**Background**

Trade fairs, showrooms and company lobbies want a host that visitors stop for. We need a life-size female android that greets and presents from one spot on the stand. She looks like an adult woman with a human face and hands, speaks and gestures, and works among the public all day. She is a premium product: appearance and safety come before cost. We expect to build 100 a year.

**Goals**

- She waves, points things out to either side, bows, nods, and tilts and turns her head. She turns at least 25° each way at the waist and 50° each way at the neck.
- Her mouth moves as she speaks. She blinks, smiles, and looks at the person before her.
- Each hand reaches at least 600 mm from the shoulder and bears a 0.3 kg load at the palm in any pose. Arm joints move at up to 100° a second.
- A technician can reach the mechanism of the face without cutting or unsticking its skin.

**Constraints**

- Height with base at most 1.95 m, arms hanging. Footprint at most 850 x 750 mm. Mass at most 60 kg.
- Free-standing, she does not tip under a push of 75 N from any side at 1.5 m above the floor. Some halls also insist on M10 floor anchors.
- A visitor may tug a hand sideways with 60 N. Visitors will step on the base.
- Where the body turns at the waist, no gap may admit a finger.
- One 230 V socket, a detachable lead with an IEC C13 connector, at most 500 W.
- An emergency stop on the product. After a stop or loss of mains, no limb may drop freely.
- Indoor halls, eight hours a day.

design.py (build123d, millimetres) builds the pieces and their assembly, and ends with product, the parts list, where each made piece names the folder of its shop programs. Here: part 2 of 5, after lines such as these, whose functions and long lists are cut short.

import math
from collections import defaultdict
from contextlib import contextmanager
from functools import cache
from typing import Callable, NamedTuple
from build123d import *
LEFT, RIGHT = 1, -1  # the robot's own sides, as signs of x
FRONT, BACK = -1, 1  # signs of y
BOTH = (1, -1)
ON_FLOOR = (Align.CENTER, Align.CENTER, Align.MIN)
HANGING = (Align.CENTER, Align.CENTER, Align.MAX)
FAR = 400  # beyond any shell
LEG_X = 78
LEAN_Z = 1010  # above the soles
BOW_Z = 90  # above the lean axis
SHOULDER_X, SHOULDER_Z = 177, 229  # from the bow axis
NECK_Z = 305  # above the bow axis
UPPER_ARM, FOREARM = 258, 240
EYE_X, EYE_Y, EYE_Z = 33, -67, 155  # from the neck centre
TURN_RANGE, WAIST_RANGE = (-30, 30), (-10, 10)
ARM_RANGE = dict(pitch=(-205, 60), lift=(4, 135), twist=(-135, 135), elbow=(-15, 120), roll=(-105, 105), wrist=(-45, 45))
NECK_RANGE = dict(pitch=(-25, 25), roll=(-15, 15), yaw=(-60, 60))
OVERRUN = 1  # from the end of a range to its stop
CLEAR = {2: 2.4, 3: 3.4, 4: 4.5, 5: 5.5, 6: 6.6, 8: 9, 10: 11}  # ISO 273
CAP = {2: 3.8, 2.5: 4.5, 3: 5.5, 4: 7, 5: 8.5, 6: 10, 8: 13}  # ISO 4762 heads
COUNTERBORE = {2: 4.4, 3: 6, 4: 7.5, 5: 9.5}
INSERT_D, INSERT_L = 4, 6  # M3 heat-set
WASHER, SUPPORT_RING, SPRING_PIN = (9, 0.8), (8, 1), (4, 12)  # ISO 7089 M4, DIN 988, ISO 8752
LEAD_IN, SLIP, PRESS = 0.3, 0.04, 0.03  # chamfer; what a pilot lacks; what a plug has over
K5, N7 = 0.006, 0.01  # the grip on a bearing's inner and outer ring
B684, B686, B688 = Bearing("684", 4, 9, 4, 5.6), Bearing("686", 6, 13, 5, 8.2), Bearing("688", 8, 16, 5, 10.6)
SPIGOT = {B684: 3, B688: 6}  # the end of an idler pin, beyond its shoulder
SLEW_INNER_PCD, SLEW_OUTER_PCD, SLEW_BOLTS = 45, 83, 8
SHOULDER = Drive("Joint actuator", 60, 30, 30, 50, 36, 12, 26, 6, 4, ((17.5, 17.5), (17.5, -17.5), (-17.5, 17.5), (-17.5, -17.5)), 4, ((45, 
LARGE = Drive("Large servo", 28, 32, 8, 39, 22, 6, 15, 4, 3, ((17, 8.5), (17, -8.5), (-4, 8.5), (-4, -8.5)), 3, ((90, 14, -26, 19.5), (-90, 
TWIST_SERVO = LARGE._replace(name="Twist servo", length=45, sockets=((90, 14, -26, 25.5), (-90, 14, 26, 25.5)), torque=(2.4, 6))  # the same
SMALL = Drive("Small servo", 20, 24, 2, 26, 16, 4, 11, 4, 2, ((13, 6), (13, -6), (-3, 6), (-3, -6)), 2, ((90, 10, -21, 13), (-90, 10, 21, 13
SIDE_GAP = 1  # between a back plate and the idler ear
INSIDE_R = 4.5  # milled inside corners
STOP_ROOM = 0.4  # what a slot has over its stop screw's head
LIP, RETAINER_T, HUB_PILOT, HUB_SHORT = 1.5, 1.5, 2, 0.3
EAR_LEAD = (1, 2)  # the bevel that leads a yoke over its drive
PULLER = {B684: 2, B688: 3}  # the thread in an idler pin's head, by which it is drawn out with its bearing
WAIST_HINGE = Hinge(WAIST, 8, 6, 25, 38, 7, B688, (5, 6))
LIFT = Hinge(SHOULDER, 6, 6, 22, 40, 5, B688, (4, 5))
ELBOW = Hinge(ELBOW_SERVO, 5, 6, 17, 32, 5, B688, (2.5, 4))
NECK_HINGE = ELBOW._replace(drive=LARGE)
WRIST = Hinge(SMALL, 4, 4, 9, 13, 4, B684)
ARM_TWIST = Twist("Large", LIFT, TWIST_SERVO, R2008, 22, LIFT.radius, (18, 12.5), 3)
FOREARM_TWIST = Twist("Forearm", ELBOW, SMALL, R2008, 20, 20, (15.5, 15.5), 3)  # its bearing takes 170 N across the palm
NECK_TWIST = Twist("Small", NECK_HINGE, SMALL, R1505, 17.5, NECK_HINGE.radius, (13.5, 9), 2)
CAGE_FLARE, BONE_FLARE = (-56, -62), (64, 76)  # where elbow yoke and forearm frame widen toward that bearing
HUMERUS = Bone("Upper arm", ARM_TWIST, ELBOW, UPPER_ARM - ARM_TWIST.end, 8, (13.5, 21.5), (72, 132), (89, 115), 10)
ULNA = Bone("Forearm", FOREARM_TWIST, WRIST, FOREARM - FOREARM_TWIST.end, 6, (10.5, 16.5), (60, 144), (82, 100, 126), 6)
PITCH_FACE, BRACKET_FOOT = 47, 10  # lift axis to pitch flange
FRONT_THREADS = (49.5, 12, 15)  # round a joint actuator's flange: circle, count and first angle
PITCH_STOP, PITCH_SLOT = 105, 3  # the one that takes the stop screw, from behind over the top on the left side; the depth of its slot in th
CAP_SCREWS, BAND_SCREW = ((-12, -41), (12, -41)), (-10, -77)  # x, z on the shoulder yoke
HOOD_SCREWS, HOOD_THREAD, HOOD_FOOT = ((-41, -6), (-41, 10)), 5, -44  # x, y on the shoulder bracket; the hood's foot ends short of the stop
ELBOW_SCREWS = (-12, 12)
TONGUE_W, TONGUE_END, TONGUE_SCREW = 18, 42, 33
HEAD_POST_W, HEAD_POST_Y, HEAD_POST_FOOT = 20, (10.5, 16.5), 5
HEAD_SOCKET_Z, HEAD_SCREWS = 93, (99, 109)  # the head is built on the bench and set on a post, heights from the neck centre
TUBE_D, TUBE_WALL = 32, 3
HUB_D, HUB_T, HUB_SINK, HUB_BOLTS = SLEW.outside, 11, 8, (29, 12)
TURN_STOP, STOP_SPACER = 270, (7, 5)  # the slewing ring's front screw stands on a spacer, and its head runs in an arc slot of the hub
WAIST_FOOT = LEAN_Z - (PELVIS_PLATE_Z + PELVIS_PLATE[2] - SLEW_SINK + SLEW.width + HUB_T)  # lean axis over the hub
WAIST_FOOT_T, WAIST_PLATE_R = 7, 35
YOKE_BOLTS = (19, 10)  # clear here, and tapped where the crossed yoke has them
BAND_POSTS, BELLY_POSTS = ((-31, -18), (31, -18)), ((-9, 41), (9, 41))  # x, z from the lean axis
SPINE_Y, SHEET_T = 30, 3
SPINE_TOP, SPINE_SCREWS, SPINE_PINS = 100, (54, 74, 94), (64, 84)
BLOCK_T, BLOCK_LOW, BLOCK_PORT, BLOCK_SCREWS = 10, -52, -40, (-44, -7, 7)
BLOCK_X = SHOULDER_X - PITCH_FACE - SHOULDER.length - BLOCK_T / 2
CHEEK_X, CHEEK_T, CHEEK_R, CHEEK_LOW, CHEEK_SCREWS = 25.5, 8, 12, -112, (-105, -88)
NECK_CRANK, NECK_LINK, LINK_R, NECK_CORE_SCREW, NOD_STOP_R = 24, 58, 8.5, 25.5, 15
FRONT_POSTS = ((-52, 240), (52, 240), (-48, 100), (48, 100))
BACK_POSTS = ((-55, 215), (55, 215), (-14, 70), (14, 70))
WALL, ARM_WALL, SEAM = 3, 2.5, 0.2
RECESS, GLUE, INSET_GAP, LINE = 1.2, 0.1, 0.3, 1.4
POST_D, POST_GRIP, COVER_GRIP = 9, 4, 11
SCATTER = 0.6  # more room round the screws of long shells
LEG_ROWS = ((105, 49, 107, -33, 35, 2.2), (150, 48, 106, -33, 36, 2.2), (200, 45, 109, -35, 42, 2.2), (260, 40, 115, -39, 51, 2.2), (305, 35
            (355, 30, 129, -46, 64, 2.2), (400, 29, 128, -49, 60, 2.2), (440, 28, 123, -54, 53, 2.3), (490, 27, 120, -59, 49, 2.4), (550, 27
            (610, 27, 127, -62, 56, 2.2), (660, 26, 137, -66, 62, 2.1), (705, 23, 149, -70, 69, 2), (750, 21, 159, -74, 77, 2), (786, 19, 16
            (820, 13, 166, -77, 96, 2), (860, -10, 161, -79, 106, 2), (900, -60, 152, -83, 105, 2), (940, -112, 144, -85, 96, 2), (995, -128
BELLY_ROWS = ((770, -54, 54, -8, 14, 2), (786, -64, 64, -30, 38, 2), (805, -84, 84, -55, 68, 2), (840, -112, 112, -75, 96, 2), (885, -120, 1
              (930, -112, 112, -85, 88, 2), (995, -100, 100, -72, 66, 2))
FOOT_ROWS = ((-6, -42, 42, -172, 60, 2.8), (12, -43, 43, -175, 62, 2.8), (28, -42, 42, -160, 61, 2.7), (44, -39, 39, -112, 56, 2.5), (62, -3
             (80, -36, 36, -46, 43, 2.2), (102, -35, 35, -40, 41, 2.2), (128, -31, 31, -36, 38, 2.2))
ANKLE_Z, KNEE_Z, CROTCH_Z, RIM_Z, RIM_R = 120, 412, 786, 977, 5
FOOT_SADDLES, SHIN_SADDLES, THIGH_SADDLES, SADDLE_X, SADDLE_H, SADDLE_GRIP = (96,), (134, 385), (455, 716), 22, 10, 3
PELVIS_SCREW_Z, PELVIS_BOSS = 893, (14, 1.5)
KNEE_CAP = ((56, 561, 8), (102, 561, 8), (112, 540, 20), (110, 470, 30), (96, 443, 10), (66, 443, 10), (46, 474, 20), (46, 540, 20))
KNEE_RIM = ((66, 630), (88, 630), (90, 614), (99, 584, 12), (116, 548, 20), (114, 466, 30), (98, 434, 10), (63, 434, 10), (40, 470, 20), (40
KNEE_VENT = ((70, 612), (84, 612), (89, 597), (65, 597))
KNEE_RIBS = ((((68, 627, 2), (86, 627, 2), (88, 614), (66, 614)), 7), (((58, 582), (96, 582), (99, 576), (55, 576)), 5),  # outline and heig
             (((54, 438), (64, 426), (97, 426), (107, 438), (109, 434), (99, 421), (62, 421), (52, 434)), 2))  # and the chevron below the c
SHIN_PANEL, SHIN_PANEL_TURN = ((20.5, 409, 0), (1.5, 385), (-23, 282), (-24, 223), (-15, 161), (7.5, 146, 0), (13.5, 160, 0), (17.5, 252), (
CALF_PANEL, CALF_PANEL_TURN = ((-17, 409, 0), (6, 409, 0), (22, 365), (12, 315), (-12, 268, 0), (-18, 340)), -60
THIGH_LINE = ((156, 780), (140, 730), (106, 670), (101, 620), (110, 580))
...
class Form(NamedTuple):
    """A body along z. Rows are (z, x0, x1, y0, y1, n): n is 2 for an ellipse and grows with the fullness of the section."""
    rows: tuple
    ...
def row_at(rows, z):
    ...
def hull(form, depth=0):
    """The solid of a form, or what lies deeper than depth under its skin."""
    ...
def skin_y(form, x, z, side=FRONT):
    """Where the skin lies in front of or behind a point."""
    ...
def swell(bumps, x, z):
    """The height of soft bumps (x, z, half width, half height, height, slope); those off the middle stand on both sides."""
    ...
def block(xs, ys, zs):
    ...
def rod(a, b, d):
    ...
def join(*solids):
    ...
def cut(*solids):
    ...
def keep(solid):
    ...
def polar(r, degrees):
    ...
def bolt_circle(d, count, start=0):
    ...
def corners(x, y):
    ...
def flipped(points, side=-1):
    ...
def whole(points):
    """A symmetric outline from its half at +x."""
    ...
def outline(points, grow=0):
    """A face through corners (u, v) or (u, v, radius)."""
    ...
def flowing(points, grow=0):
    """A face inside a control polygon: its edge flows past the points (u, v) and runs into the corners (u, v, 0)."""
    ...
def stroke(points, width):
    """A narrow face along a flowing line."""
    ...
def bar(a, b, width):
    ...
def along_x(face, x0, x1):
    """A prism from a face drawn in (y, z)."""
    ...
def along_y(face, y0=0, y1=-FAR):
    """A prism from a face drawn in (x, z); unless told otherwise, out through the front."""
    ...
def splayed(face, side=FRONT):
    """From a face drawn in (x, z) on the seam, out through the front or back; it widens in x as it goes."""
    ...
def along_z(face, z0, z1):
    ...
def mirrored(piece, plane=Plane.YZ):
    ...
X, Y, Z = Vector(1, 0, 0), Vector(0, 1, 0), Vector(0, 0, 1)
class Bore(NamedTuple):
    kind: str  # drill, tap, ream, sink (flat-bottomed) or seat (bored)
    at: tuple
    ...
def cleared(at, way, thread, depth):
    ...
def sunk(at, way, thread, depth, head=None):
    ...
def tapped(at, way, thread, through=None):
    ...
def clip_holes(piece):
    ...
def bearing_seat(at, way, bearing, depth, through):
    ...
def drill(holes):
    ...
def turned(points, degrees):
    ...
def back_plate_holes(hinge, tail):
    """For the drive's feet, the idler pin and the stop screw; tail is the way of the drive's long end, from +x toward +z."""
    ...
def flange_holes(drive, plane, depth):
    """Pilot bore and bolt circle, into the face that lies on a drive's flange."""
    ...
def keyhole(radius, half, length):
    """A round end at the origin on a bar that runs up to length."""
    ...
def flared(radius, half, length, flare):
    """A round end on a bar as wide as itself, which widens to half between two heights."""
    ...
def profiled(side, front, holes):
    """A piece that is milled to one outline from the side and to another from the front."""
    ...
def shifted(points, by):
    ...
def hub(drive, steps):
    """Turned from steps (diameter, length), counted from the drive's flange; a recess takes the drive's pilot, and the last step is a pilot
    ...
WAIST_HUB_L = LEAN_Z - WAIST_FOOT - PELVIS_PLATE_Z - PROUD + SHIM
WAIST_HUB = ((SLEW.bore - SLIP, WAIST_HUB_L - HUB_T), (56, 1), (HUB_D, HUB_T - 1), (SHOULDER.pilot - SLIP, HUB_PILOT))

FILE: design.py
def waist_hub_holes():
    return [*(hole for at in SHOULDER.bolts for hole in sunk((*at, WAIST_HUB_L), -Z, 4, WAIST_HUB_L, HUB_SINK)),
            *(hole for at in bolt_circle(SLEW_INNER_PCD, SLEW_BOLTS) for hole in sunk((*at, WAIST_HUB_L), -Z, 4, HUB_T)),
            *(tapped((*at, WAIST_HUB_L), -Z, 5, HUB_T - 1) for at in corners(*HUB_BOLTS))]


def turn_stop_arc():
    """The way of the stop screw's head through the hub's flange."""
    low, high = TURN_RANGE
    return Edge.make_circle(SLEW_OUTER_PCD / 2, Plane.XY, TURN_STOP - high - OVERRUN, TURN_STOP - low + OVERRUN)


@cache
def make_waist_hub():
    with BuildPart() as part:
        add(hub(SHOULDER, WAIST_HUB))
        extrude(stop_slot(turn_stop_arc(), Plane.XY, 4), WAIST_HUB_L, dir=Z, mode=Mode.SUBTRACT)
        drill(waist_hub_holes())
    return part.part


def waist_bracket_holes():
    return [*back_plate_holes(WAIST_HINGE, 270), *(tapped((x, WAIST_HINGE.back[1], z), -Y, 3, WAIST_HINGE.plate) for x, z in BAND_POSTS), *clip_holes("Waist bracket"),
            Bore("ream", (0, 0, -WAIST_FOOT), Z, SHOULDER.pilot, WAIST_FOOT_T), *(cleared((*at, -WAIST_FOOT), Z, 5, WAIST_FOOT_T) for at in corners(*HUB_BOLTS))]


@cache
def waist_bracket_outlines():
    (inner, outer), sole, top = WAIST_HINGE.back, -WAIST_FOOT, WAIST_FOOT_T - WAIST_FOOT
    side = outline(((-18, sole), (outer, sole), (outer, WAIST_PLATE_R), (inner, WAIST_PLATE_R), (inner, top, INSIDE_R), (-18, top)))
    return Plane.YZ * side, Plane.XZ * keyhole(WAIST_PLATE_R, WAIST_PLATE_R, sole)


@cache
def make_waist_bracket():
    return profiled(*waist_bracket_outlines(), waist_bracket_holes())


# ---------------------------------------------------------------- yokes
def yoke_holes(hinge, twist=None):
    holes = flange_holes(hinge.drive, Plane((0, -hinge.outer, 0), x_dir=X if hinge == LIFT else Z, z_dir=-Y), hinge.ear)
    if hinge.ear > hinge.bearing.width:
        holes += bearing_seat((0, hinge.outer, 0), -Y, hinge.bearing, hinge.bearing.width, hinge.ear)
    if twist:
        seat, relief = bearing_seat((0, 0, -twist.floor), Z, twist.bearing, twist.bearing.width, twist.bearing.width + 2 * LIP)
        through = twist.screws[1] < twist.drive.width / 2  # else the relief and the retainer's screws end in the cage's walls
        holes += seat, relief._replace(through=through)
        holes += [cleared((*at, -hinge.web), -Z, twist.drive.foot, hinge.web_t) for at in twist.drive.feet]
        holes += [tapped((*at, -twist.floor), Z, twist.thread, through * (twist.bearing.width + LIP)) for at in corners(*twist.screws)]
    return holes


def yoke_outlines(hinge, twist=None):
    """Two ears on a web. Under it hangs a twist servo's cage, or the hand's tongue."""
    half, depth = (twist.cage, twist.floor) if twist else (TONGUE_W / 2, TONGUE_END) if hinge == WRIST else (0, hinge.sole)
    tip = (hinge.half, hinge.radius - EAR_LEAD[1]), (hinge.half + EAR_LEAD[0], hinge.radius)
    ear = ((hinge.half, -hinge.web, INSIDE_R), *tip, (hinge.outer, hinge.radius), (hinge.outer, -hinge.sole))
    with BuildSketch() as side:
        add(outline(whole(ear + (((half, -hinge.sole, INSIDE_R), (half, -depth, 1)) if half else ()))))
        if twist:
            with Locations((0, -(hinge.sole + twist.horn + SIDE_GAP) / 2)):
                RectangleRounded(twist.drive.width + 2 * INSIDE_R, twist.drive.length + SIDE_GAP, INSIDE_R, mode=Mode.SUBTRACT)
    return Plane.YZ * side.face(), Plane.XZ * flared(hinge.radius, twist.breadth if twist else hinge.radius, -depth, CAGE_FLARE)


def stop_arc(hinge, swing):
    """The way of the stop screw's head through the idler ear."""
    tail = 180 if hinge == LIFT else 90
    return Edge.make_circle(hinge.stop_r, Plane.XZ, tail - swing[1] - OVERRUN, tail - swing[0] + OVERRUN)


def stop_slot(arc, plane, thread):
    with BuildSketch() as slot:
        SlotArc(plane.to_local_coords(arc), CAP[thread] + STOP_ROOM)
    return plane * slot.face()


def yoke(hinge, holes, twist=None, swing=None):
    with BuildPart() as part:
        add(profiled(*yoke_outlines(hinge, twist), holes))
        if swing:
            extrude(stop_slot(stop_arc(hinge, swing), Plane.XZ, hinge.stop[0]), FAR, dir=Y, mode=Mode.SUBTRACT)
    return part.part


def waist_yoke_holes():
    return [*yoke_holes(WAIST_HINGE), *(cleared((*at, -WAIST_HINGE.sole), Z, 4, WAIST_HINGE.web_t) for at in corners(*YOKE_BOLTS)),
            *(tapped((y, x, -WAIST_HINGE.sole), Z, 4, WAIST_HINGE.web_t) for x, y in corners(*YOKE_BOLTS)),
            *(tapped((x, WAIST_HINGE.outer, -z), -Y, 3) for x, z in BELLY_POSTS)]


@cache
def make_waist_yoke():
    return yoke(WAIST_HINGE, waist_yoke_holes(), swing=WAIST_RANGE)


def shoulder_yoke_holes():
    wall = ARM_TWIST.cage - TWIST_SERVO.width / 2 - INSIDE_R
    return [*yoke_holes(LIFT, ARM_TWIST), *(tapped((x, side * LIFT.outer, z), -side * Y, 3) for x, z in CAP_SCREWS for side in BOTH),
            *(tapped((BAND_SCREW[0], side * ARM_TWIST.cage, BAND_SCREW[1]), -side * Y, 3, wall) for side in BOTH), *clip_holes("Shoulder yoke")]


@cache
def make_shoulder_yoke():
    return yoke(LIFT, shoulder_yoke_holes(), twist=ARM_TWIST, swing=ARM_RANGE["lift"])


def elbow_yoke_holes():
    return [*yoke_holes(ELBOW, FOREARM_TWIST), *(tapped((-ELBOW.radius, y, -ELBOW.web - ELBOW.web_t / 2), X, 2) for y in ELBOW_SCREWS)]


@cache
def make_elbow_yoke():
    return yoke(ELBOW, elbow_yoke_holes(), twist=FOREARM_TWIST, swing=ARM_RANGE["elbow"])


def neck_yoke_holes():
    return [*yoke_holes(NECK_HINGE, NECK_TWIST), *(tapped((0, side * NECK_CORE_SCREW, -NECK_HINGE.sole), Z, 3) for side in BOTH), *clip_holes("Neck yoke")]


@cache
def make_neck_yoke():
    return yoke(NECK_HINGE, neck_yoke_holes(), twist=NECK_TWIST, swing=NECK_RANGE["roll"])


def wrist_yoke_holes():
    return [*yoke_holes(WRIST), *(sunk((x, -WRIST.outer, z), Y, SMALL.bolt, WRIST.ear)[1] for x, z in SMALL.bolts),
            Bore("ream", (0, WRIST.outer, 0), -Y, B684.outside - N7, WRIST.ear), tapped((-WRIST.radius, 0, -TONGUE_SCREW), X, 3)]


@cache
def make_wrist_yoke():
    return yoke(WRIST, wrist_yoke_holes())


def idler_pin_steps(hinge):
    """Spigot, bearing seat and head. The spigot slips into its plate, with a retaining compound that lets go for service."""
    return (SPIGOT[hinge.bearing] - SLIP, hinge.plate - 0.3), (hinge.bearing.bore + K5, hinge.ear + SIDE_GAP), (hinge.bearing.race - 0.2, 1.2)


def idler_pin_holes(hinge):
    return [Bore("tap", (0, 0, idler_pin_steps(hinge)[-1][1]), -Z, PULLER[hinge.bearing], 1.5 * PULLER[hinge.bearing], False)]


def idler_pin(hinge):
    (spigot, reach), (seat, length), (head, high) = idler_pin_steps(hinge)
    with BuildPart() as pin:
        Cylinder(spigot / 2, length + reach, align=HANGING)
        Cylinder(seat / 2, length, align=HANGING)
        ends = pin.edges().filter_by(GeomType.CIRCLE).group_by(Axis.Z)
        chamfer([rims.sort_by(SortBy.RADIUS)[-1] for rims in ends[:2]], LEAD_IN)
        Cylinder(head / 2, high, align=ON_FLOOR)
        drill(idler_pin_holes(hinge))
    return pin.part


@cache
def make_idler_pin():
    return idler_pin(ELBOW)


@cache
def make_small_idler_pin():
    return idler_pin(WRIST)


def twist_hub_steps(twist):
    """Collar, seat and pilot. The seat ends a little short, so that the limb's screws clamp spacer and inner ring against the collar."""
    return (twist.collar, SIDE_GAP + LIP), (twist.bearing.bore + K5, twist.end - twist.floor + twist.bearing.width - HUB_SHORT), (twist.drive.pilot - SLIP, HUB_PILOT)


def twist_hub_holes(twist):
    length = twist.end - twist.horn - HUB_SHORT
    return [cleared((*at, length), -Z, twist.drive.bolt, length) for at in twist.drive.bolts]


def twist_hub(twist):
    with BuildPart() as part:
        add(hub(twist.drive, twist_hub_steps(twist)))
        chamfer(part.faces().filter_by(Plane.XY).sort_by(Axis.Z)[-2].outer_wire().edges(), LEAD_IN)
        drill(twist_hub_holes(twist))
    return part.part


@cache
def make_large_twist_hub():
    return twist_hub(ARM_TWIST)


@cache
def make_forearm_twist_hub():
    return twist_hub(FOREARM_TWIST)


@cache
def make_small_twist_hub():
    return twist_hub(NECK_TWIST)


def retainer(twist, ears=()):
    """Clamps the bearing's outer ring into its seat."""
    with BuildPart() as plate:
        with BuildSketch():
            RectangleRounded(2 * twist.breadth, 2 * twist.cage, 5)
            for x, y in ears:
                add(bar((x / 2, y), (x, y), CORD_GRIP + 3))
                with Locations((x, y)):
                    Circle(CORD_GRIP / 2, mode=Mode.SUBTRACT)
                    Rectangle(CORD_GRIP, CORD_SLOT, align=(Align.MIN, Align.CENTER), mode=Mode.SUBTRACT)
            Circle(twist.bearing.outside / 2 - LIP, mode=Mode.SUBTRACT)
            with Locations(*corners(*twist.screws)):
                Circle(CLEAR[twist.thread] / 2, mode=Mode.SUBTRACT)
        extrude(amount=RETAINER_T)
    return plate.part


@cache
def make_large_retainer():
    return retainer(ARM_TWIST)


@cache
def make_forearm_retainer():
    return retainer(FOREARM_TWIST, [CORD_GRIP_AT])


@cache
def make_small_retainer():
    return retainer(NECK_TWIST)


# ---------------------------------------------------------------- arm frames
PITCH_FLANGE = Plane((-PITCH_FACE, 0, 0), x_dir=Y, z_dir=X)


def shoulder_bracket_holes():
    return [*back_plate_holes(LIFT, 180), *flange_holes(SHOULDER, -PITCH_FLANGE, BRACKET_FOOT),
            *(Bore("tap", (*at, SHOULDER.flange / 2), -Z, 3, HOOD_THREAD, False) for at in HOOD_SCREWS)]


@cache
def shoulder_bracket_outlines():
    (inner, outer), r, half, top = LIFT.back, SHOULDER.width / 2, SHOULDER.flange / 2, BRACKET_FOOT - PITCH_FACE
    side = outline(((-PITCH_FACE, -half), (top, -half), (top, inner, INSIDE_R), (r, inner), (r, outer), (-PITCH_FACE, outer, 8)))
    return side, Plane.XZ * Rot(0, 0, 90) * keyhole(r, half, PITCH_FACE)


def pitch_stop_arc():
    """The way of the stop screw's head through the bracket's foot."""
    low, high = ARM_RANGE["pitch"]
    lug = min(PITCH_STOP - high, 360 - PITCH_STOP + low) - OVERRUN  # alike to both sides, so that one bracket serves both arms
    return Edge.make_circle(FRONT_THREADS[0] / 2, PITCH_FLANGE, lug, 360 - lug)


@cache
def make_shoulder_bracket():
    with BuildPart() as bracket:
        add(profiled(*shoulder_bracket_outlines(), shoulder_bracket_holes()))
        extrude(stop_slot(pitch_stop_arc(), PITCH_FLANGE, 4), PITCH_SLOT, dir=X, mode=Mode.SUBTRACT)
    return bracket.part


def bone_holes(bone):
    outer, thick = bone.spine[1], bone.spine[1] - bone.spine[0]
    return [*back_plate_holes(bone.hinge, 90), *flange_holes(bone.twist.drive, Plane.XY.offset(bone.top), bone.foot), *clip_holes(bone.name + " frame"),
            *(cleared((0, outer, z), -Y, 3, thick) for z in bone.posts), *(Bore("drill", (0, outer, z), -Y, bone.window, thick) for z in bone.windows)]


def bone_outlines(bone):
    (inner, outer), half, neck = bone.hinge.back, bone.hinge.drive.width / 2, bone.hinge.drive.tail + 3
    wide = max(half, bone.twist.collar / 2 + 1)  # the foot covers the bearing's spacer
    flank = lambda y, spine: () if y == spine else ((y, neck, INSIDE_R), (spine, neck + 8, INSIDE_R))
    side = ((outer, -half), *flank(outer, bone.spine[1]), (bone.spine[1], bone.top), (-wide, bone.top), (-wide, bone.top - bone.foot),
            (bone.spine[0], bone.top - bone.foot, INSIDE_R), *flank(inner, bone.spine[0])[::-1], (inner, -half))
    return Plane.YZ * outline(side), Plane.XZ * flared(half, wide, bone.top, BONE_FLARE)


@cache
def make_upper_arm_frame():
    return profiled(*bone_outlines(HUMERUS), bone_holes(HUMERUS))


@cache
def make_forearm_frame():
    return profiled(*bone_outlines(ULNA), bone_holes(ULNA))


# ---------------------------------------------------------------- frame of chest and neck
def edge_taps(y, heights):
    return [tapped((side * SPINE_Y, y, z), -side * X, 4) for z in heights for side in BOTH]


def spine_pins():
    """(x, z) of the spring pins that take the lean's moment from each chest plate."""
    return [(sum(WAIST_HINGE.back) / 2, z) for z in SPINE_PINS]


def spine_foot_holes():
    return [*back_plate_holes(WAIST_HINGE, 90), *edge_taps(sum(WAIST_HINGE.back) / 2, SPINE_SCREWS),
            *(Bore("drill", (side * SPINE_Y, y, z), -side * X, SPRING_PIN[0], SPRING_PIN[1] - 1, False) for y, z in spine_pins() for side in BOTH)]


@cache
def spine_foot_outline():
    return Plane.XZ.offset(-WAIST_HINGE.back[1]) * keyhole(WAIST_PLATE_R, SPINE_Y, SPINE_TOP)


@cache
def make_spine_foot():
    with BuildPart() as foot:
        extrude(spine_foot_outline(), WAIST_HINGE.plate, dir=-Y)
        drill(spine_foot_holes())
    return foot.part


def shoulder_block_holes():
    return [*(cleared((x, BLOCK_T / 2, z), -Y, SHOULDER.foot, BLOCK_T) for x, z in SHOULDER.feet), Bore("sink", (0, BLOCK_T / 2, 0), -Y, 30, BLOCK_T),
            Bore("sink", (0, BLOCK_T / 2, BLOCK_PORT), -Y, 16, BLOCK_T), *edge_taps(0, BLOCK_SCREWS), tapped((0, 0, SPINE_Y), -Z, 3)]


@cache
def shoulder_block_outline():
    return Plane.XZ * outline(whole(((SPINE_Y, SPINE_Y, 8), (SPINE_Y, BLOCK_LOW, 2))))


@cache
def make_shoulder_block():
    with BuildPart() as part:
        extrude(shoulder_block_outline(), BLOCK_T / 2, both=True)
        drill(shoulder_block_holes())
    return part.part


def frame_screws():
    """(x, z) of the screws through each chest plate."""
    return [*((sum(WAIST_HINGE.back) / 2, z) for z in SPINE_SCREWS), *((side * BLOCK_X, SHOULDER_Z + z) for z in BLOCK_SCREWS for side in BOTH),
            *((side * (CHEEK_X + CHEEK_T / 2), NECK_Z + z) for z in CHEEK_SCREWS for side in BOTH)]


def converter_screws(x):
    return [(x, CONVERTER_Z + side * CONVERTER_HOLE) for side in BOTH]


def sheet_holes(taps):
    return [*(tapped((*at, SHEET_T), -Z, 3, SHEET_T) for at in taps), *(Bore("drill", (*at, SHEET_T), -Z, SPRING_PIN[0], SHEET_T) for at in spine_pins())]


def spine_plate_holes():
    return sheet_holes([*shifted(corners(*COMPUTER_HOLES), (0, COMPUTER_Z)), *shifted(corners(*SQUARE_40), (0, SPEAKER_Z)), *converter_screws(-CONVERTER_X), *converter_screws(CONVERTER_X)])


def tray_holes():
    return sheet_holes([*shifted(corners(*MAIN_BOARD_HOLES), (0, MAIN_BOARD_Z)), *shifted(corners(*SQUARE_40), (0, FAN_Z)), *converter_screws(0), *BACK_POSTS])


def chest_plate(openings, taps, notch=None):
    edge = BLOCK_X + BLOCK_T / 2 + 2
    with BuildPart() as plate:
        with BuildSketch():
            add(outline(whole(((edge, SHOULDER_Z + 24, 8), (edge, 125, 20), (40, 44, 8)))))
            for d, spots in ((CLEAR[4], frame_screws()), *openings):
                with Locations(*spots):
                    Circle(d / 2, mode=Mode.SUBTRACT)
            if notch:
                add(notch, mode=Mode.SUBTRACT)
        extrude(amount=SHEET_T)
        drill(taps)
    return plate.part


@cache
def make_spine_plate():
    x = CHEEK_X + B686.width / 2
    notch = bar((x, NECK_Z - NECK_LINK - LINK_R), (x, NECK_Z), 12)  # for the neck link's lower eye
    return chest_plate(((CLEAR[3], FRONT_POSTS), (GROMMET, GROMMETS[:1])), spine_plate_holes(), notch)


@cache
def make_electronics_tray():
    x, z, wide = LOOP_NOTCH
    notch = bar((x, z), (x, NECK_Z), wide)
    return chest_plate(((10, FRONT_POSTS), (36, [(0, FAN_Z)]), (GROMMET, GROMMETS)), tray_holes(), notch)  # a driver reaches the chest shell's screws through it


def neck_cheek_holes():
    return [*bearing_seat((0, CHEEK_T, 0), -Y, B688, CHEEK_T - 1, CHEEK_T), *edge_taps(CHEEK_T / 2, CHEEK_SCREWS),
            *(cleared((x, CHEEK_T, z - NECK_LINK), -Y, LARGE.foot, CHEEK_T) for x, z in turned(LARGE.feet, 270))]


@cache
def neck_cheek_outline():
    shoulder = -NECK_LINK - 22
    with BuildSketch() as cheek:
        add(outline(whole(((CHEEK_R, 0), (CHEEK_R, shoulder, INSIDE_R), (SPINE_Y, shoulder, 2), (SPINE_Y, CHEEK_LOW, 2)))))
        Circle(CHEEK_R)
    return Plane.XZ * cheek.face()


def nod_stop_arc():
    """The way of the cross's stop screw through a cheek."""
    low, high = NECK_RANGE["pitch"]
    return Edge.make_circle(NOD_STOP_R, Plane.XZ, 270 + low - OVERRUN, 270 + high + OVERRUN)


@cache
def make_neck_cheek():
    with BuildPart() as cheek:
        extrude(neck_cheek_outline(), CHEEK_T, dir=Y)
        extrude(stop_slot(nod_stop_arc(), Plane.XZ, 3), CHEEK_T, dir=Y, mode=Mode.SUBTRACT)
        drill(neck_cheek_holes())
    return cheek.part


def neck_cross_holes():
    x = CHEEK_X - SIDE_GAP
    return [*back_plate_holes(NECK_HINGE, 270), *(Bore("ream", (side * x, 0, 0), -side * X, SPIGOT[B688], ELBOW.plate) for side in BOTH),
            tapped((x, -NECK_CRANK, 0), -X, 4, ELBOW.plate), *(tapped((side * x, 0, -NOD_STOP_R), -side * X, 3, ELBOW.plate) for side in BOTH)]


@cache
def neck_cross_outlines():
    (inner, outer), x, tip = NECK_HINGE.back, CHEEK_X - SIDE_GAP, -NECK_CRANK - 4.5
    arm = ((outer, 9), (-6, 9, 10), (-16, 4.5, 10), (tip, 4.5, 4), (tip, -4.5, 4), (-16, -4.5, 10), (-3, -22, 6), (outer, -22))
    return outline(whole(((x, outer), (x, tip), (x - ELBOW.plate, tip), (x - ELBOW.plate, inner, INSIDE_R)))), Plane.YZ * outline(arm)


@cache
def make_neck_cross():
    return profiled(*neck_cross_outlines(), neck_cross_holes())


NECK_CRANK_T = 2 * CHEEK_X - LARGE.length - SIDE_GAP


def neck_crank_holes():
    return [Bore("ream", (0, 0, NECK_CRANK_T), -Z, LARGE.pilot, NECK_CRANK_T), tapped((0, NECK_CRANK, NECK_CRANK_T), -Z, 4, NECK_CRANK_T),
            *(hole for at in LARGE.bolts for hole in sunk((*at, NECK_CRANK_T), -Z, LARGE.bolt, NECK_CRANK_T))]


@cache
def neck_crank_outline():
    with BuildSketch() as crank:
        add(keyhole(12.5, 5, NECK_CRANK))
        with Locations((0, NECK_CRANK)):
            Circle(5)
    return crank.face()


@cache
def make_neck_crank():
    with BuildPart() as crank:
        extrude(neck_crank_outline(), NECK_CRANK_T, dir=Z)
        drill(neck_crank_holes())
    return crank.part


def neck_link_holes():
    return [Bore("ream", (x, 0, B686.width), -Z, B686.outside - N7, B686.width) for x in (0, NECK_LINK)]


@cache
def neck_link_outline():
    return bar((0, 0), (NECK_LINK, 0), 2 * LINK_R)


@cache
def make_neck_link():
    with BuildPart() as link:
        extrude(neck_link_outline(), B686.width, dir=Z)
        drill(neck_link_holes())
    return link.part


LINK_SLEEVE = ((B686.bore + K5, B686.width - HUB_SHORT), (B686.race - 0.4, SIDE_GAP))  # seat and collar


def link_sleeve_holes():
    return [Bore("drill", (0, 0, SIDE_GAP), -Z, 4.1, LINK_SLEEVE[0][1] + SIDE_GAP)]


@cache
def make_link_sleeve():
    """An M4 screw clamps the link's bearing against the collar, and the collar onto cross or crank, so that the collar's face takes the bending."""
    (seat, length), (collar, thick) = LINK_SLEEVE
    with BuildPart() as sleeve:
        Cylinder(seat / 2, length, align=HANGING)
        chamfer(sleeve.edges().sort_by(Axis.Z)[0], LEAD_IN)
        Cylinder(collar / 2, thick, align=ON_FLOOR)
        drill(link_sleeve_holes())
    return sleeve.part


def head_post_holes():
    inner, outer = HEAD_POST_Y
    return [*flange_holes(SMALL, -Plane.XY, HEAD_POST_FOOT), *(tapped((0, outer, z - NECK_TWIST.end), -Y, 4, outer - inner) for z in HEAD_SCREWS)]


@cache
def head_post_outlines():
    (inner, outer), half, top = HEAD_POST_Y, HEAD_POST_W / 2, DECK_Z[0] - NECK_TWIST.end
    side = outline(((-half, 0), (outer, 0), (outer, top, 1), (inner, top, 1), (inner, HEAD_POST_FOOT, INSIDE_R), (-half, HEAD_POST_FOOT)))
    return Plane.YZ * side, Plane.XZ * outline(whole(((half, 0), (half, top, 2))))


@cache
def make_head_post():
    return profiled(*head_post_outlines(), head_post_holes())


# ---------------------------------------------------------------- forms
def hips(x, y, z):
    """Blends both thighs and the belly into one skin."""
    leg, belly = row_at(LEG_ROWS, z), row_at(BELLY_ROWS, z)
    middle = (leg[3] + leg[4]) / 2
    side = math.copysign(1, y - middle)
    depth = lambda row, u: abs(row[3 + (side > 0)] - middle) * math.sqrt(max(1 - ((2 * u - row[1] - row[2]) / (row[2] - row[1])) ** 2, 0))
    blend = lambda a, b, sharpness: (a ** sharpness + b ** sharpness) ** (1 / sharpness)
    return middle + side * blend(blend(depth(leg, x), depth(leg, -x), 24), depth(belly, x), 12)


def bust(x, y, z):
    far = ((abs(x) - BUST_X) / BUST_R) ** 2 + ((z - BUST_Z) / (BUST_UP if z > BUST_Z else BUST_DOWN)) ** 2
    fullness = 0.95 + max(z - BUST_Z, 0) / BUST_UP
    return y - BUST_H * max(1 - far, 0) ** fullness * min(max(-y / 60, 0), 1)


def modelled(bumps):
    return lambda x, y, z: y - swell(bumps, x, z) * min(max(-y / 50, 0), 1)


LEG = Form(LEG_ROWS[:16], 18)
FOOT = Form(FOOT_ROWS, 9, 32)
PELVIS = Form(tuple((z, -x1, x1, *rest) for z, _, x1, *rest in (row_at(LEG_ROWS, z) for z in range(CROTCH_Z - 7, RIM_Z + 20, 15))), 7, 80, hips)
WAIST_BAND = Form(BAND_ROWS, 8, 12)
ABDOMEN = Form(ABDOMEN_ROWS, 20, 12)
CHEST = Form(CHEST_ROWS, 5.5, 76, bust, 0.35)
DELTOID = Form(SHOULDER_ROWS, 9)
BICEPS = Form(UPPER_ARM_ROWS, 25, 12)

SLEEVE = Form(FOREARM_ROWS, 25, 12)
SKULL = Form(HEAD_ROWS, 7, 40, modelled(BONES), 0.4)
CRANIUM = Form(HEAD_ROWS[2:], 9, 30, modelled(BONES), 0.4)
FACE = Form(HEAD_ROWS, 2.2, 72, modelled(BONES + FEATURES), 0.65)
HAIR = Form(HAIR_ROWS, 8)


# ---------------------------------------------------------------- features of shells
def between(z0, z1):
    return outline(((-FAR, z0), (FAR, z0), (FAR, z1), (-FAR, z1)))


def both_sides(points):
    return points, flipped(points)


def post(x, z, side, start=0, d=POST_D):
    """A boss from a face of the frame out to the wall."""
    return rod((x, side * start, z), (x, side * FAR, z), d)


def screw_well(x, z, side, start=0, grip=POST_GRIP, room=0):
    return post(x, z, side, start - 1, CLEAR[3] + room), post(x, z, side, start + grip, COUNTERBORE[3] + 0.2 + room)


def insert_hole(x, z, side, start=SEAM):
    return rod((x, side * (start - 1), z), (x, side * (start + INSERT_L + 2), z), INSERT_D)


def half_shell(form, side, extent, inside=(), marks=(), beads=(), wall=WALL):
    """The front or back of a form within an extent: hollowed round its inside features, with recesses and lines sunk under the marks."""
    with BuildPart() as shell:
        join(hull(form))
        keep(along_y(extent, -side * 30 if beads else side * SEAM, side * FAR))
        cut(hull(form, wall).cut(*inside) if inside else hull(form, wall))
        if marks:
            cut(*(mark.cut(hull(form, RECESS)) for mark in marks))
        if beads:
            join(*beads)
            keep(along_y(between(-FAR, LEAN_Z), side * SEAM, side * FAR))
    return shell.part


def inset(form, prism, proud=0.4, holes=(), sunk=RECESS - GLUE):
    """A panel that is glued into a recess."""
    with BuildPart() as panel:
        join(prism)
        keep(hull(form, -proud))
        cut(hull(form, sunk))
        if holes:
            cut(*holes)
    return panel.part


def bead(form, side, height, radius):
    """A round bead along the front or back of a form; height gives its z for each x."""
    points = []
    for k in range(-1, 26):
        z, (across, deep) = height(0), polar(1, 7.5 * k * side)
        for _ in range(3):
            half, n = row_at(form.rows, round(z))[2::3]
            x = half * across * (abs(across) ** n + abs(deep) ** n) ** (-1 / n)
            z = height(x)
        points.append(Vector(x, skin_y(form, x, round(z), math.copysign(1, deep)), z))
    wires = []
    for k, p in enumerate(points):
        way = points[min(k + 1, len(points) - 1)] - points[max(k - 1, 0)]
        plane = Plane(p, x_dir=way.cross(Vector(0, 0, -side)), z_dir=way)
        wires.append(Wire([Edge.make_spline([plane.from_local_coords(q) for q in bolt_circle(2 * radius, 8)], periodic=True, parameters=list(range(9)))]))
    return Solid.make_loft(wires)


# ---------------------------------------------------------------- legs
def leg_shell(form, side, extent, heights, x=LEG_X, marks=()):
    """Both halves sit on the leg tube by saddles. The back half is screwed to the tube, and the front half to the back."""
    ribs = [block((x - SADDLE_X, x + SADDLE_X), (0, side * FAR), (z - 1.2, z + 1.2)) for z in heights]
    saddles = [rod((x, 0, z - SADDLE_H / 2), (x, 0, z + SADDLE_H / 2), TUBE_D + 2 * POST_GRIP) for z in heights]
    screws = [(x + s * SADDLE_X, z) for z in heights for s in BOTH]
    with BuildPart() as shell:
        join(half_shell(form, side, extent, [*ribs, *saddles, *(post(*at, side) for at in screws)], marks))
        cut(*(rod((x, 0, z - SADDLE_H), (x, 0, z + SADDLE_H), TUBE_D) for z in heights))
        if side == BACK:
            cut(*(hole for at in screws for hole in screw_well(*at, side, room=SCATTER)))
            cut(*(hole for z in heights for hole in screw_well(x, z, side, TUBE_D / 2, SADDLE_GRIP, SCATTER)))
        else:
            cut(*(insert_hole(*at, side) for at in screws))
    return shell.part


def leg_prism(points, turn, grow=0, outward=along_y):
    return Pos(LEG_X, 0, 0) * Rot(0, 0, turn) * outward(flowing(points, grow))


@cache
def make_foot_front():
    return leg_shell(FOOT, FRONT, between(SEAM, ANKLE_Z - SEAM), FOOT_SADDLES, 0)


@cache
def make_foot_back():
    return leg_shell(FOOT, BACK, between(SEAM, ANKLE_Z - SEAM), FOOT_SADDLES, 0)


@cache
def make_left_shin_front():
    marks = leg_prism(SHIN_PANEL, SHIN_PANEL_TURN, INSET_GAP, splayed), leg_prism(CALF_PANEL, CALF_PANEL_TURN, INSET_GAP)
    return leg_shell(LEG, FRONT, between(ANKLE_Z + SEAM, KNEE_Z - SEAM), SHIN_SADDLES, marks=marks)


@cache
def make_left_shin_back():
    return leg_shell(LEG, BACK, between(ANKLE_Z + SEAM, KNEE_Z - SEAM), SHIN_SADDLES)


@cache
def make_left_shin_panel():
    return inset(LEG, leg_prism(SHIN_PANEL, SHIN_PANEL_TURN, outward=splayed))


@cache
def make_left_calf_panel():
    return inset(LEG, leg_prism(CALF_PANEL, CALF_PANEL_TURN))


@cache
def make_left_thigh_front():
    extent = flowing(((0, KNEE_Z, 0), *GROIN, (FAR, CROTCH_Z, 0), (FAR, KNEE_Z, 0)), -SEAM)
    with BuildPart() as shell:
        join(leg_shell(LEG, FRONT, extent, THIGH_SADDLES, marks=[along_y(stroke(THIGH_LINE, LINE))]))
        join(inset(LEG, along_y(outline(KNEE_RIM)), 3, [along_y(outline(KNEE_CAP, INSET_GAP))]))
        join(*(inset(LEG, along_y(outline(shape)), high, sunk=WALL - 1) for shape, high in KNEE_RIBS))
        cut(along_y(outline(KNEE_VENT)), *(along_y(stroke(slit, 3.5)) for slit in THIGH_SLITS))
    return shell.part


@cache
def make_left_thigh_back():
    return leg_shell(LEG, BACK, between(KNEE_Z + SEAM, CROTCH_Z - SEAM), THIGH_SADDLES)


@cache
def make_left_knee_cap():
    return inset(LEG, along_y(outline(KNEE_CAP)), 3.5, sunk=-GLUE)


def hip_prism(side, grow=0):
    return along_x(Pos(HIP_Y, HIP_Z) * Face(Wire([Edge.make_ellipse(HIP_DISC[0] + grow, HIP_DISC[1] + grow)])), side * 120, side * FAR)


def waist_floor(z):
    """Closes a shell that ends at this height, but for the port that frame and cables pass."""
    with BuildSketch() as floor:
        Rectangle(FAR, FAR)
        Ellipse(*WAIST_PORT, mode=Mode.SUBTRACT)
    return along_z(floor.face(), z - WALL, z + WALL)


def pelvis_shell(side, recesses=()):
    """It stands on the leg tubes by two saddled posts."""
    top = LEAN_Z + BAND_Z[0] - TURN_GAP
    screws = [(s * LEG_X, PELVIS_SCREW_Z) for s in BOTH]
    saddles = [block((x - 10, x + 10), (side * 11, side * 20), (z - 18, z + 18)) for x, z in screws]
    crotch = block((-24, 24), (-FAR, FAR), (0, CROTCH_Z + WALL))
    marks = [*(hip_prism(s, INSET_GAP) for s in BOTH), *map(along_y, recesses)]
    with BuildPart() as shell:
        join(half_shell(PELVIS, side, between(CROTCH_Z + SEAM, top), [crotch, waist_floor(top), *saddles, *(post(*at, side, 12, 12) for at in screws)], marks,
                        [bead(PELVIS, side, lambda x: RIM_Z - 1, RIM_R)]))
        cut(*(rod((x, 0, z - 20), (x, 0, z + 20), TUBE_D) for x, z in screws))
        cut(*(hole for at in screws for hole in screw_well(*at, side, TUBE_D / 2, SADDLE_GRIP)))
    return shell.part


@cache
def make_pelvis_front():
    lines = [stroke(line, LINE) for line in (BELLY_LINE, *PELVIS_LINES, *map(flipped, PELVIS_LINES))]
    tongue = flowing((*GROIN[:-1], (GROIN[-1][0] + 1, CROTCH_Z + 1, 0), (0, CROTCH_Z + 1, 0)), -SEAM)
    groin = inset(LEG, along_y(tongue, -2 * SEAM), -0.3, [post(*at, FRONT, d=4.5) for at in GROIN_HOLES], WALL - 0.4)
    bosses = [inset(PELVIS, post(x, PELVIS_SCREW_Z, FRONT, d=PELVIS_BOSS[0]), PELVIS_BOSS[1], [post(x, PELVIS_SCREW_Z, FRONT, d=COUNTERBORE[4])], WALL - 1) for x in (LEG_X, -LEG_X)]
    with BuildPart() as shell:
        join(pelvis_shell(FRONT, [*lines, *(outline(shape, INSET_GAP) for shape in both_sides(PELVIS_INSET))]))
        join(groin, groin.mirror(Plane.YZ), *bosses)
    return shell.part


@cache
def make_left_pelvis_inset():
    return inset(PELVIS, along_y(outline(PELVIS_INSET)))


@cache
def make_pelvis_back():
    return pelvis_shell(BACK)


@cache
def make_left_hip_disc():
    return inset(PELVIS, hip_prism(LEFT), 2.5)


# ---------------------------------------------------------------- waist and chest
def waist_shell(form, side, extent, joint, posts, frame_y, beads=(), marks=(), ribs=()):
    """The back half is screwed to the frame, and the front half to the back."""
    screws = [(s * joint[0], joint[1]) for s in BOTH]
    posts = posts if side == BACK else ()
    with BuildPart() as shell:
        join(half_shell(form, side, extent, [*(post(*at, side) for at in screws), *(post(*at, side, frame_y) for at in posts), *ribs], marks, beads))
        if side == FRONT:
            join(*(rod((x, SEAM, z), (x, -2 * SEAM, z), POST_D - 1) for x, z in screws))
            cut(*(hole for at in screws for hole in screw_well(*at, side)))
        else:
            cut(*(insert_hole(*at, side) for at in screws), *(hole for at in posts for hole in screw_well(*at, side, frame_y)))
    return shell.part


def waist_band(side, marks=()):
    return waist_shell(WAIST_BAND, side, between(*BAND_Z), BAND_JOIN, BAND_POSTS, WAIST_HINGE.back[1], marks=marks, ribs=[waist_floor(BAND_Z[0])])


@cache
def make_waist_band_front():
    return waist_band(FRONT, [along_y(outline(whole(BAND_INSET), INSET_GAP)), *(splayed(outline(shape, INSET_GAP)) for shape in both_sides(BAND_PANEL))])


@cache
def make_waist_inset():
    return inset(WAIST_BAND, along_y(outline(whole(BAND_INSET))))


@cache
def make_waist_band_back():
    return waist_band(BACK)


def wave(middle, crest, side):
    ease = lambda t: (1 - math.cos(math.pi * min(t, 1))) / 2
    return lambda x: middle + (crest - middle) * ease((abs(x) / BEAD_CREST) ** 1.4) + (side - crest) * ease(max(abs(x) - BEAD_CREST, 0) / 50)


def abdomen(side):
    hem = tuple((x, wave(*LOW_BEAD)(x) + 1) for x in range(-130, 131, 10))
    extent = Face(Wire([Edge.make_spline([Vector(p) for p in hem]), *Wire.make_polygon([hem[-1], (130, ABDOMEN_TOP), (-130, ABDOMEN_TOP), hem[0]], close=False).edges()]))
    beads = [bead(ABDOMEN, side, wave(*heights), BEAD_R) for heights in (LOW_BEAD, HIGH_BEAD)]
    ear, web, low, top = WAIST_HINGE.outer, WAIST_HINGE.radius + INSET_GAP, WAIST_HINGE.sole + 1, BOW_Z - WAIST_HINGE.web
    rib = outline(((ear, 33), (ear + 18, 36), (FAR, 36), (FAR, top), (web, top), (web, low), (ear, low)))  # bears on both waist yokes
    ribs = [along_x(rib, x - 2, x + 2) for x, _ in BELLY_POSTS if side == BACK]
    panels = [splayed(outline(shape)) for shape in both_sides(ABDOMEN_PANEL) if side == FRONT]
    return waist_shell(ABDOMEN, side, extent, ABDOMEN_JOIN, BELLY_POSTS, ear, beads, panels, ribs)


@cache
def make_abdomen_front():
    with BuildPart() as shell:
        join(abdomen(FRONT))
        cut(*(along_y(stroke(*vent)) for vent in ABDOMEN_VENTS))
        cut(*(along_y(outline(port)) for shape in ABDOMEN_PORTS for port in both_sides(shape)))
    return shell.part


@cache
def make_abdomen_back():
    return abdomen(BACK)


def armholes():
    """With a notch below for the arm's cables."""
    with BuildSketch() as hole, Locations((0, SHOULDER_Z)):
        Circle(ARMHOLE / 2)
        with Locations((0, -ARMHOLE / 2)):
            RectangleRounded(28, 36, 8)
    return along_x(hole.face(), -FAR, FAR)


def chest_shell(side, posts, marks):
    extent = outline(whole((*CHEST_HEM[1:], *COLLAR_LINE[:-1])))
    with BuildPart() as shell:
        join(half_shell(CHEST, side, extent, [post(*at, side, SPINE_Y + SHEET_T, POST_D + 2) for at in posts], marks))
        cut(armholes())
    return shell.part


def grille_holes(side):
    return [post(side * x, z, FRONT, d=4) for x, z in GRILLE_HOLES]


@cache
def make_chest_front():
    marks = [along_y(flowing(whole(CHEST_WINDOW), INSET_GAP)), *(along_y(outline(shape, INSET_GAP)) for shape in (*both_sides(GRILLE), whole(STERNUM), whole(HEART_LENS))),
             *(along_y(stroke(line, LINE)) for line in both_sides(CHEST_CREASE))]
    lip = [(x, z + up, *radius) for up, hem in ((SEAM, CHEST_HEM[1:]), (HEM_LIP[0], CHEST_HEM[:0:-1])) for x, z, *radius in hem]
    with BuildPart() as shell:
        join(chest_shell(FRONT, FRONT_POSTS, marks))
        cut(*(insert_hole(*at, FRONT, SPINE_Y + SHEET_T) for at in FRONT_POSTS), *grille_holes(LEFT), *grille_holes(RIGHT))
        cut(*(post(*at, FRONT, d=LAMP_D + GLUE) for at in (HEART_LAMP, CHEST_LAMP, *flipped([CHEST_LAMP]))))
        cut(*(along_x(stroke(CHEST_SLIT, 6), side * BUST_X, side * FAR) for side in BOTH))
        join(inset(CHEST, along_y(outline(whole(lip)), -2 * SEAM), HEM_LIP[1]))
    return shell.part


@cache
def make_chest_back():
    with BuildPart() as shell:
        join(chest_shell(BACK, BACK_POSTS, [along_y(stroke(line, 3), 0, FAR) for line in both_sides(BACK_LINE)]))
        cut(*(hole for at in BACK_POSTS for hole in screw_well(*at, BACK, SPINE_Y + SHEET_T)))
        cut(*(block((-26, 26), (0, FAR), (z - 2, z + 2)) for z in BACK_VENTS))  # the fan's outlet
    return shell.part


@cache
def make_left_chest_grille():
    return inset(CHEST, along_y(outline(GRILLE)), holes=grille_holes(LEFT))


@cache
def make_left_chest_window():
    return inset(CHEST, along_y(flowing(CHEST_WINDOW, -GLUE)), holes=[along_y(flowing(CHEST_LENS, INSET_GAP))])  # in halves for the printer's bed


@cache
def make_sternum_inset():
    return inset(CHEST, along_y(outline(whole(STERNUM))))


@cache
def make_left_chest_lens():
    return inset(CHEST, along_y(flowing(CHEST_LENS)))


@cache
def make_middle_lens():
    return inset(CHEST, along_y(outline(whole(HEART_LENS))))


def collar_prism(side, grow=0):
    return Rot(0, 0, side * COLLAR_TURN) * along_y(outline(flipped(COLLAR_LENS, side), grow))


@cache
def make_collar():
    edge = tuple((x, z + 2 * SEAM, *radius) for x, z, *radius in COLLAR_LINE[:-1])
    seat = SHOULDER_Z + SPINE_Y
    with BuildPart() as collar:
        join(hull(CHEST))
        keep(along_y(outline(whole(((150, COLLAR_TOP), *edge))), -FAR, FAR))
        cut(hull(CHEST, WALL))
        join(*(rod((s * BLOCK_X, 0, seat), (s * BLOCK_X, 0, FAR), POST_D + 2) & hull(CHEST, RECESS) for s in BOTH))
        cut(*(collar_prism(s, INSET_GAP).cut(hull(CHEST, RECESS)) for s in BOTH))
        cut(along_y(outline(whole(COLLAR_NOTCH[1:-1]))), *(Rot(0, 0, s * COLLAR_TURN) * post(s * COLLAR_LAMP[0], COLLAR_LAMP[1], FRONT, d=LAMP_D + GLUE) for s in BOTH))
        cut(*(rod((s * BLOCK_X, 0, z), (s * BLOCK_X, 0, FAR), d) for s in BOTH for z, d in ((seat, CLEAR[3]), (seat + POST_GRIP, COUNTERBORE[3] + 0.2))))
    return collar.part


@cache
def make_left_collar_lens():
    return inset(CHEST, collar_prism(LEFT))


# ---------------------------------------------------------------- arm covers
@cache
def make_shoulder_cap_front():
    extent = outline((*CAP_EDGE[:3], (-30, 60), (60, 60)))
    swing = outline(((0, 0), polar(90, 9), (60, 70), (-90, 70), polar(110, 228)))  # what bracket and hood sweep
    with BuildPart() as cap:
        join(half_shell(DELTOID, FRONT, extent, [post(*at, FRONT, LIFT.outer) for at in CAP_SCREWS], wall=ARM_WALL))
        cut(along_y(swing, -LIFT.half, LIFT.half), *(hole for at in CAP_SCREWS for hole in screw_well(*at, FRONT, LIFT.outer)))
    return cap.part


@cache
def make_shoulder_cap_back():
    return mirrored(make_shoulder_cap_front(), Plane.XZ)


@cache
def make_arm_band():
    edge = tuple((x, z - 3 * SEAM, *radius) for x, z, *radius in CAP_EDGE)
    with BuildPart() as band:
        join(hull(DELTOID))
        keep(along_y(outline((*edge, (-60, -TWIST_SEAM), (60, -TWIST_SEAM))), -FAR, FAR))
        cut(hull(DELTOID, ARM_WALL).cut(*(post(*BAND_SCREW, s, ARM_TWIST.cage) for s in BOTH)))
        cut(*(hole for s in BOTH for hole in screw_well(*BAND_SCREW, s, ARM_TWIST.cage)))
    return band.part


@cache
def make_shoulder_hood():
    seat = SHOULDER.flange / 2
    with BuildPart() as hood:
        with BuildSketch(Plane.XZ):
            Circle(HOOD_R)
            Polygon((0, 0), polar(HOOD_R, 55), (0, BALL_R), (-20, BALL_R), (-38, seat + POST_GRIP), (HOOD_FOOT, seat + POST_GRIP), (HOOD_FOOT, 0), align=None)
            Circle(SHOULDER.width / 2 + 2.5, mode=Mode.SUBTRACT)
            Polygon((-60, seat), (-60, -60), (60, -60), (60, 6), (0, 6), (0, seat), align=None, mode=Mode.SUBTRACT)
        extrude(amount=LIFT.half - 3, both=True)
        keep(Solid.make_sphere(BALL_R - ARM_WALL - 1).fuse(block((0, -60), (-14, 18), (0, seat + POST_GRIP))))
        cut(*(rod((*at, seat), (*at, HOOD_R), CLEAR[3]) for at in HOOD_SCREWS))
    return hood.part


def bone_cover(form, side, extent, bone, marks):
    """One screw at each post passes the outer half and the frame, into an insert of the inner half."""
    face = side * bone.spine[side > 0]
    with BuildPart() as cover:
        join(half_shell(form, side, extent, [post(0, z, side, face, POST_D + 2) for z in bone.posts], marks, wall=ARM_WALL))
        if side < 0:
            join(*(rod((0, -1, z), (0, bone.spine[0], z), POST_D) for z in bone.posts))
        cut(*(hole for z in bone.posts for hole in (screw_well(0, z, side, face, COVER_GRIP - bone.spine[1] + bone.spine[0]) if side > 0 else [insert_hole(0, z, side, face)])))
    return cover.part


def upper_arm_cover(side):
    top = UPPER_ARM - TWIST_SEAM - 1.2
    above = (*CROOK, (50, FAR), (-50, FAR))
    lip = along_y((outline(above, -SEAM) - outline(above, -CROOK_LIP[0])).face(), side * 2 * SEAM, side * FAR)
    with BuildPart() as cover:
        join(bone_cover(BICEPS, side, outline((*CROOK, (50, top), (-50, top))), HUMERUS, [splayed(stroke(UPPER_ARM_LINE, UPPER_ARM_GROOVE), side)]))
        join(inset(BICEPS, lip, CROOK_LIP[1]))
    return cover.part


@cache
def make_upper_arm_cover():
    return upper_arm_cover(-1)


@cache
def make_upper_arm_lid():
    return upper_arm_cover(1)


def forearm_cover(side):
    (low, top), (half, high) = FOREARM_SPAN, CUFF_SCALLOP
    extent = outline(whole(((0, low + high, 15), (half, low, 15), (50, low), (50, top))))
    lines = stroke(FOREARM_LINE, LINE), between(FOREARM_RING, FOREARM_RING + LINE)
    return bone_cover(SLEEVE, side, extent, ULNA, [along_y(line, 0, side * FAR) for line in lines])


@cache
def make_forearm_cover():
    return forearm_cover(-1)


@cache
def make_forearm_lid():
    return forearm_cover(1)


@cache
def make_elbow_cover():
    low, screw_z = FOREARM_SPAN[1] - FOREARM + 1, -ELBOW.web - ELBOW.web_t / 2
    with BuildPart() as cover:
        with BuildSketch(Plane.XY.offset(low)):
            with Locations((-1.5, 0)):
                RectangleRounded(2 * ELBOW.radius + 11, 2 * ELBOW.outer + 5, 8)
            with Locations((ELBOW.radius, 0)):
                Rectangle(4 * ELBOW.radius, 2 * ELBOW.outer + 0.6, mode=Mode.SUBTRACT)
        extrude(amount=60)
        keep(along_y(outline(((-30, -60), (15, -60), (15, -24), (0, -15, 20), (-17.5, -14), (-17.5, 1), (-30, -5))), -FAR, FAR))
        for y in ELBOW_SCREWS:
            cut(rod((0, y, screw_z), (-30, y, screw_z), CLEAR[2]), rod((-ELBOW.radius - 4, y, screw_z), (-30, y, screw_z), COUNTERBORE[2]))
    return cover.part


# ---------------------------------------------------------------- hands
def finger_form(root, tip, reach, r):
    stations = ((0, 0.4), (2.5, 0.68), (8, 0.82), (24, 0.88), (0.5 * (reach - FINGER_ROOT), 0.99), (0.7 * (reach - FINGER_ROOT), 0.97), (reach - FINGER_ROOT, 1))
    middle = lambda up: tip + (root - tip) * up / (reach - FINGER_ROOT)
    return Form(tuple((up - reach, middle(up) - f * r, middle(up) + f * r, -f * r, f * r, 2) for up, f in stations), 3.5, 10)


@cache
def hand_body(depth=0):
    with BuildPart() as hand:
        join(hull(Form(PALM_ROWS, 5, 28), depth))
        for form in (Form(THUMB_ROWS, 4, 10), *(finger_form(*finger) for finger in FINGERS)):
            join(hull(form, depth))
        cut(block((-FAR, FAR), (-FAR, FAR), (-WRIST.sole - INSIDE_R - 0.5 if depth else CUFF, FAR)))
    return hand.part


@cache
def wrist_room():
    """The cuff's hollow, with lips bevelled for the wrist's swing."""
    with BuildPart() as room:
        with BuildSketch(Plane.XY.offset(2 * CUFF)):
            RectangleRounded(*CUFF_ROOM, 6)
        extrude(amount=-2 * CUFF - WRIST.sole - INSIDE_R - 0.5)
        add(along_x(outline(whole(((10, -4.3), (20, 5.7), (20, 2 * CUFF)))), -CUFF_LIP, CUFF_LIP))
    return room.part


def cuff_outline():
    return along_x(outline(whole(((30, -FAR), (30, -6), (5, CUFF - 1, 8)))), -FAR, FAR)


def hand_screw_well():
    return post(0, -TONGUE_SCREW, BACK, WRIST.radius + 2, COUNTERBORE[3])


def hand_pips():
    tips = [(tip + (root - tip) * PIP_BACK / (reach - FINGER_ROOT), PIP_BACK - reach) for root, tip, reach, _ in FINGERS]
    return [rod((x, -20, z), (x, 20, z), PIP_D) for x, z in (*tips, *PALM_PIPS)]


def hand_socket():
    return block((-TONGUE_W / 2 - 0.15, TONGUE_W / 2 + 0.15), (-WRIST.radius - 0.3, WRIST.radius), (0, -TONGUE_END - 0.5))


@cache
def make_left_hand_core():
    with BuildPart() as core:
        join(hand_body(HAND_SKIN))
        join(*(pip & hand_body() for pip in hand_pips()))
        cut(hand_socket())
        cut(post(0, -TONGUE_SCREW, BACK, 0, CLEAR[3]), hand_screw_well())
    return core.part


@cache
def make_left_hand_skin():
    with BuildPart() as skin:
        join(hand_body())
        cut(hand_body(HAND_SKIN))
        cut(wrist_room())
        keep(cuff_outline())
        cut(hand_screw_well(), *hand_pips())
    return skin.part


# ---------------------------------------------------------------- skin and hair of the head
def neck_room(top=NECK_TOP[1] + 6):
    return rod((0, 0, 0), (0, 0, top), 2 * NECK_R + 2)


def chin_room():
    """Where the neck lies, as the chin sees it, when the mouth is wide open."""
    return neck_room(CHIN_SHELL[1]).rotate(Axis((0, JAW_Y, JAW_Z), X), -JAW_SWING)


def neck_rim():
    return along_x(outline(((-50, -30), (-33, -30), (-26, 12, 8), (50, 8), (50, NECK_TOP[1]), (-50, NECK_TOP[0]))), -FAR, FAR)


def eye_rooms():
    return [Pos(s * EYE_X, EYE_Y, EYE_Z) * Solid.make_sphere(LID_R + 0.4) for s in BOTH]


def face_openings():
    return [*(along_y(flowing(eye), EYE_Y) for eye in both_sides(EYE_OPENING)), along_y(stroke(MOUTH, 1.2), EYE_Y)]


@cache
def make_face_skin():
    with BuildPart() as skin:
        join(hull(FACE))
        keep(block((-FAR, FAR), (-FAR, FACE_EDGE), (0, FAR)))
        cut(hull(SKULL, FACE_SKIN))
        cut(neck_room(), *eye_rooms())
        cut(chin_room(), *face_openings())
    return skin.part


def cord_tab(muscle):
    """A patch of reinforced silicone, bonded behind the skin; a cord is tied through its mesh, which spreads the pull."""
    return inset(SKULL, post(*CORDS[muscle][0], FRONT, d=TAB_D), -FACE_SKIN - GLUE, sunk=FACE_SKIN + GLUE + TAB_T)


@cache
def make_left_brow_tab():
    return cord_tab("brow")


@cache
def make_left_smile_tab():
    return cord_tab("smile")


def ear_frame(side):
    return Pos(side * EAR_AT[0], *EAR_AT[1:]) * Rot(0, 0, side * EAR_TURN)


@cache
def ear_shell():
    with BuildPart() as ear:
        extrude(Plane.XZ * flowing(EAR), EAR_T, dir=-Y)
        fillet(ear.faces().sort_by(Axis.Y)[0].edges().filter_by(GeomType.LINE, reverse=True), 2)
        cut(along_y(flowing(EAR_BOWL), -EAR_T / 2))
    return ear.part


def ear_root():
    return ear_frame(LEFT).inverse() * hull(SKULL, -GLUE)


@cache
def make_left_ear():
    with BuildPart() as ear:
        join(ear_shell())
        cut(ear_root())
    return ear.part


@cache
def make_left_eyebrow():
    return inset(FACE, along_y(flowing(BROW)), 0.7, sunk=-GLUE)


@cache
def make_left_eyelashes():
    return inset(FACE, along_y(stroke(LASHES, 1.8)), 1.6, sunk=-GLUE)


@cache
def make_wig():
    with BuildPart() as wig:
        join(hull(HAIR))
        join(Pos(BUN_AT) * Solid.make_sphere(BUN_R))
        cut(along_y(flowing(whole(HAIRLINE)), -20))
        cut(along_x(outline(EAR_GAP), -FAR, FAR))
        cut(hull(SKULL, -GLUE))
        cut(neck_room())
    return wig.part


@cache
def make_neck_skin():
    """A sleeve with a ball end in the collar; its bib fills the collar's notch."""
    inside = NECK_R - FACE_SKIN
    with BuildPart() as skin:
        with BuildSketch(Plane.XZ):
            for r, mode in ((NECK_R, Mode.ADD), (inside, Mode.SUBTRACT)):
                with Locations((0, 60)):
                    SlotCenterToCenter(120, 2 * r, rotation=90, mode=mode)
            split(bisect_by=Plane.YZ)
        revolve(axis=Axis.Z)
        keep(neck_rim())
        keep(along_y(outline(whole(((12, -40), (23, -4), (23, 14, 5), (60, 7), (60, FAR)))), -FAR, FAR))
    return skin.part


# ---------------------------------------------------------------- the mechanism of the face
EYES = Pos(0, EYE_Y, EYE_Z)
TILT_Y, TILT_Z = polar(LINK, TILT_RISE)
TILT_SERVO = Plane((LINK_OFF - EYE_POST[0], EYE_Y + TILT_Y, EYE_Z + TILT_Z), x_dir=Z, z_dir=-X).location
JAW_SERVO = Plane((JAW_X, JAW_Y, JAW_Z), x_dir=-Y, z_dir=X).location
PAN_SERVO = Plane((0, PAN_Y, PAN_Z), x_dir=-Y, z_dir=-Z).location  # on the eye frame
LID_PIN = polar(CRANK, 90 - LID_SWING / 2)  # y, z with the lid open


def rack_servo(side, level):
    """Level -1 pulls the mouth's corner, 0 works the lid, 1 lifts the brow."""
    return Plane((side * RACK_X, RACK_Y, EYE_Z + level * RACK_PITCH), x_dir=Y, z_dir=-side * X).location
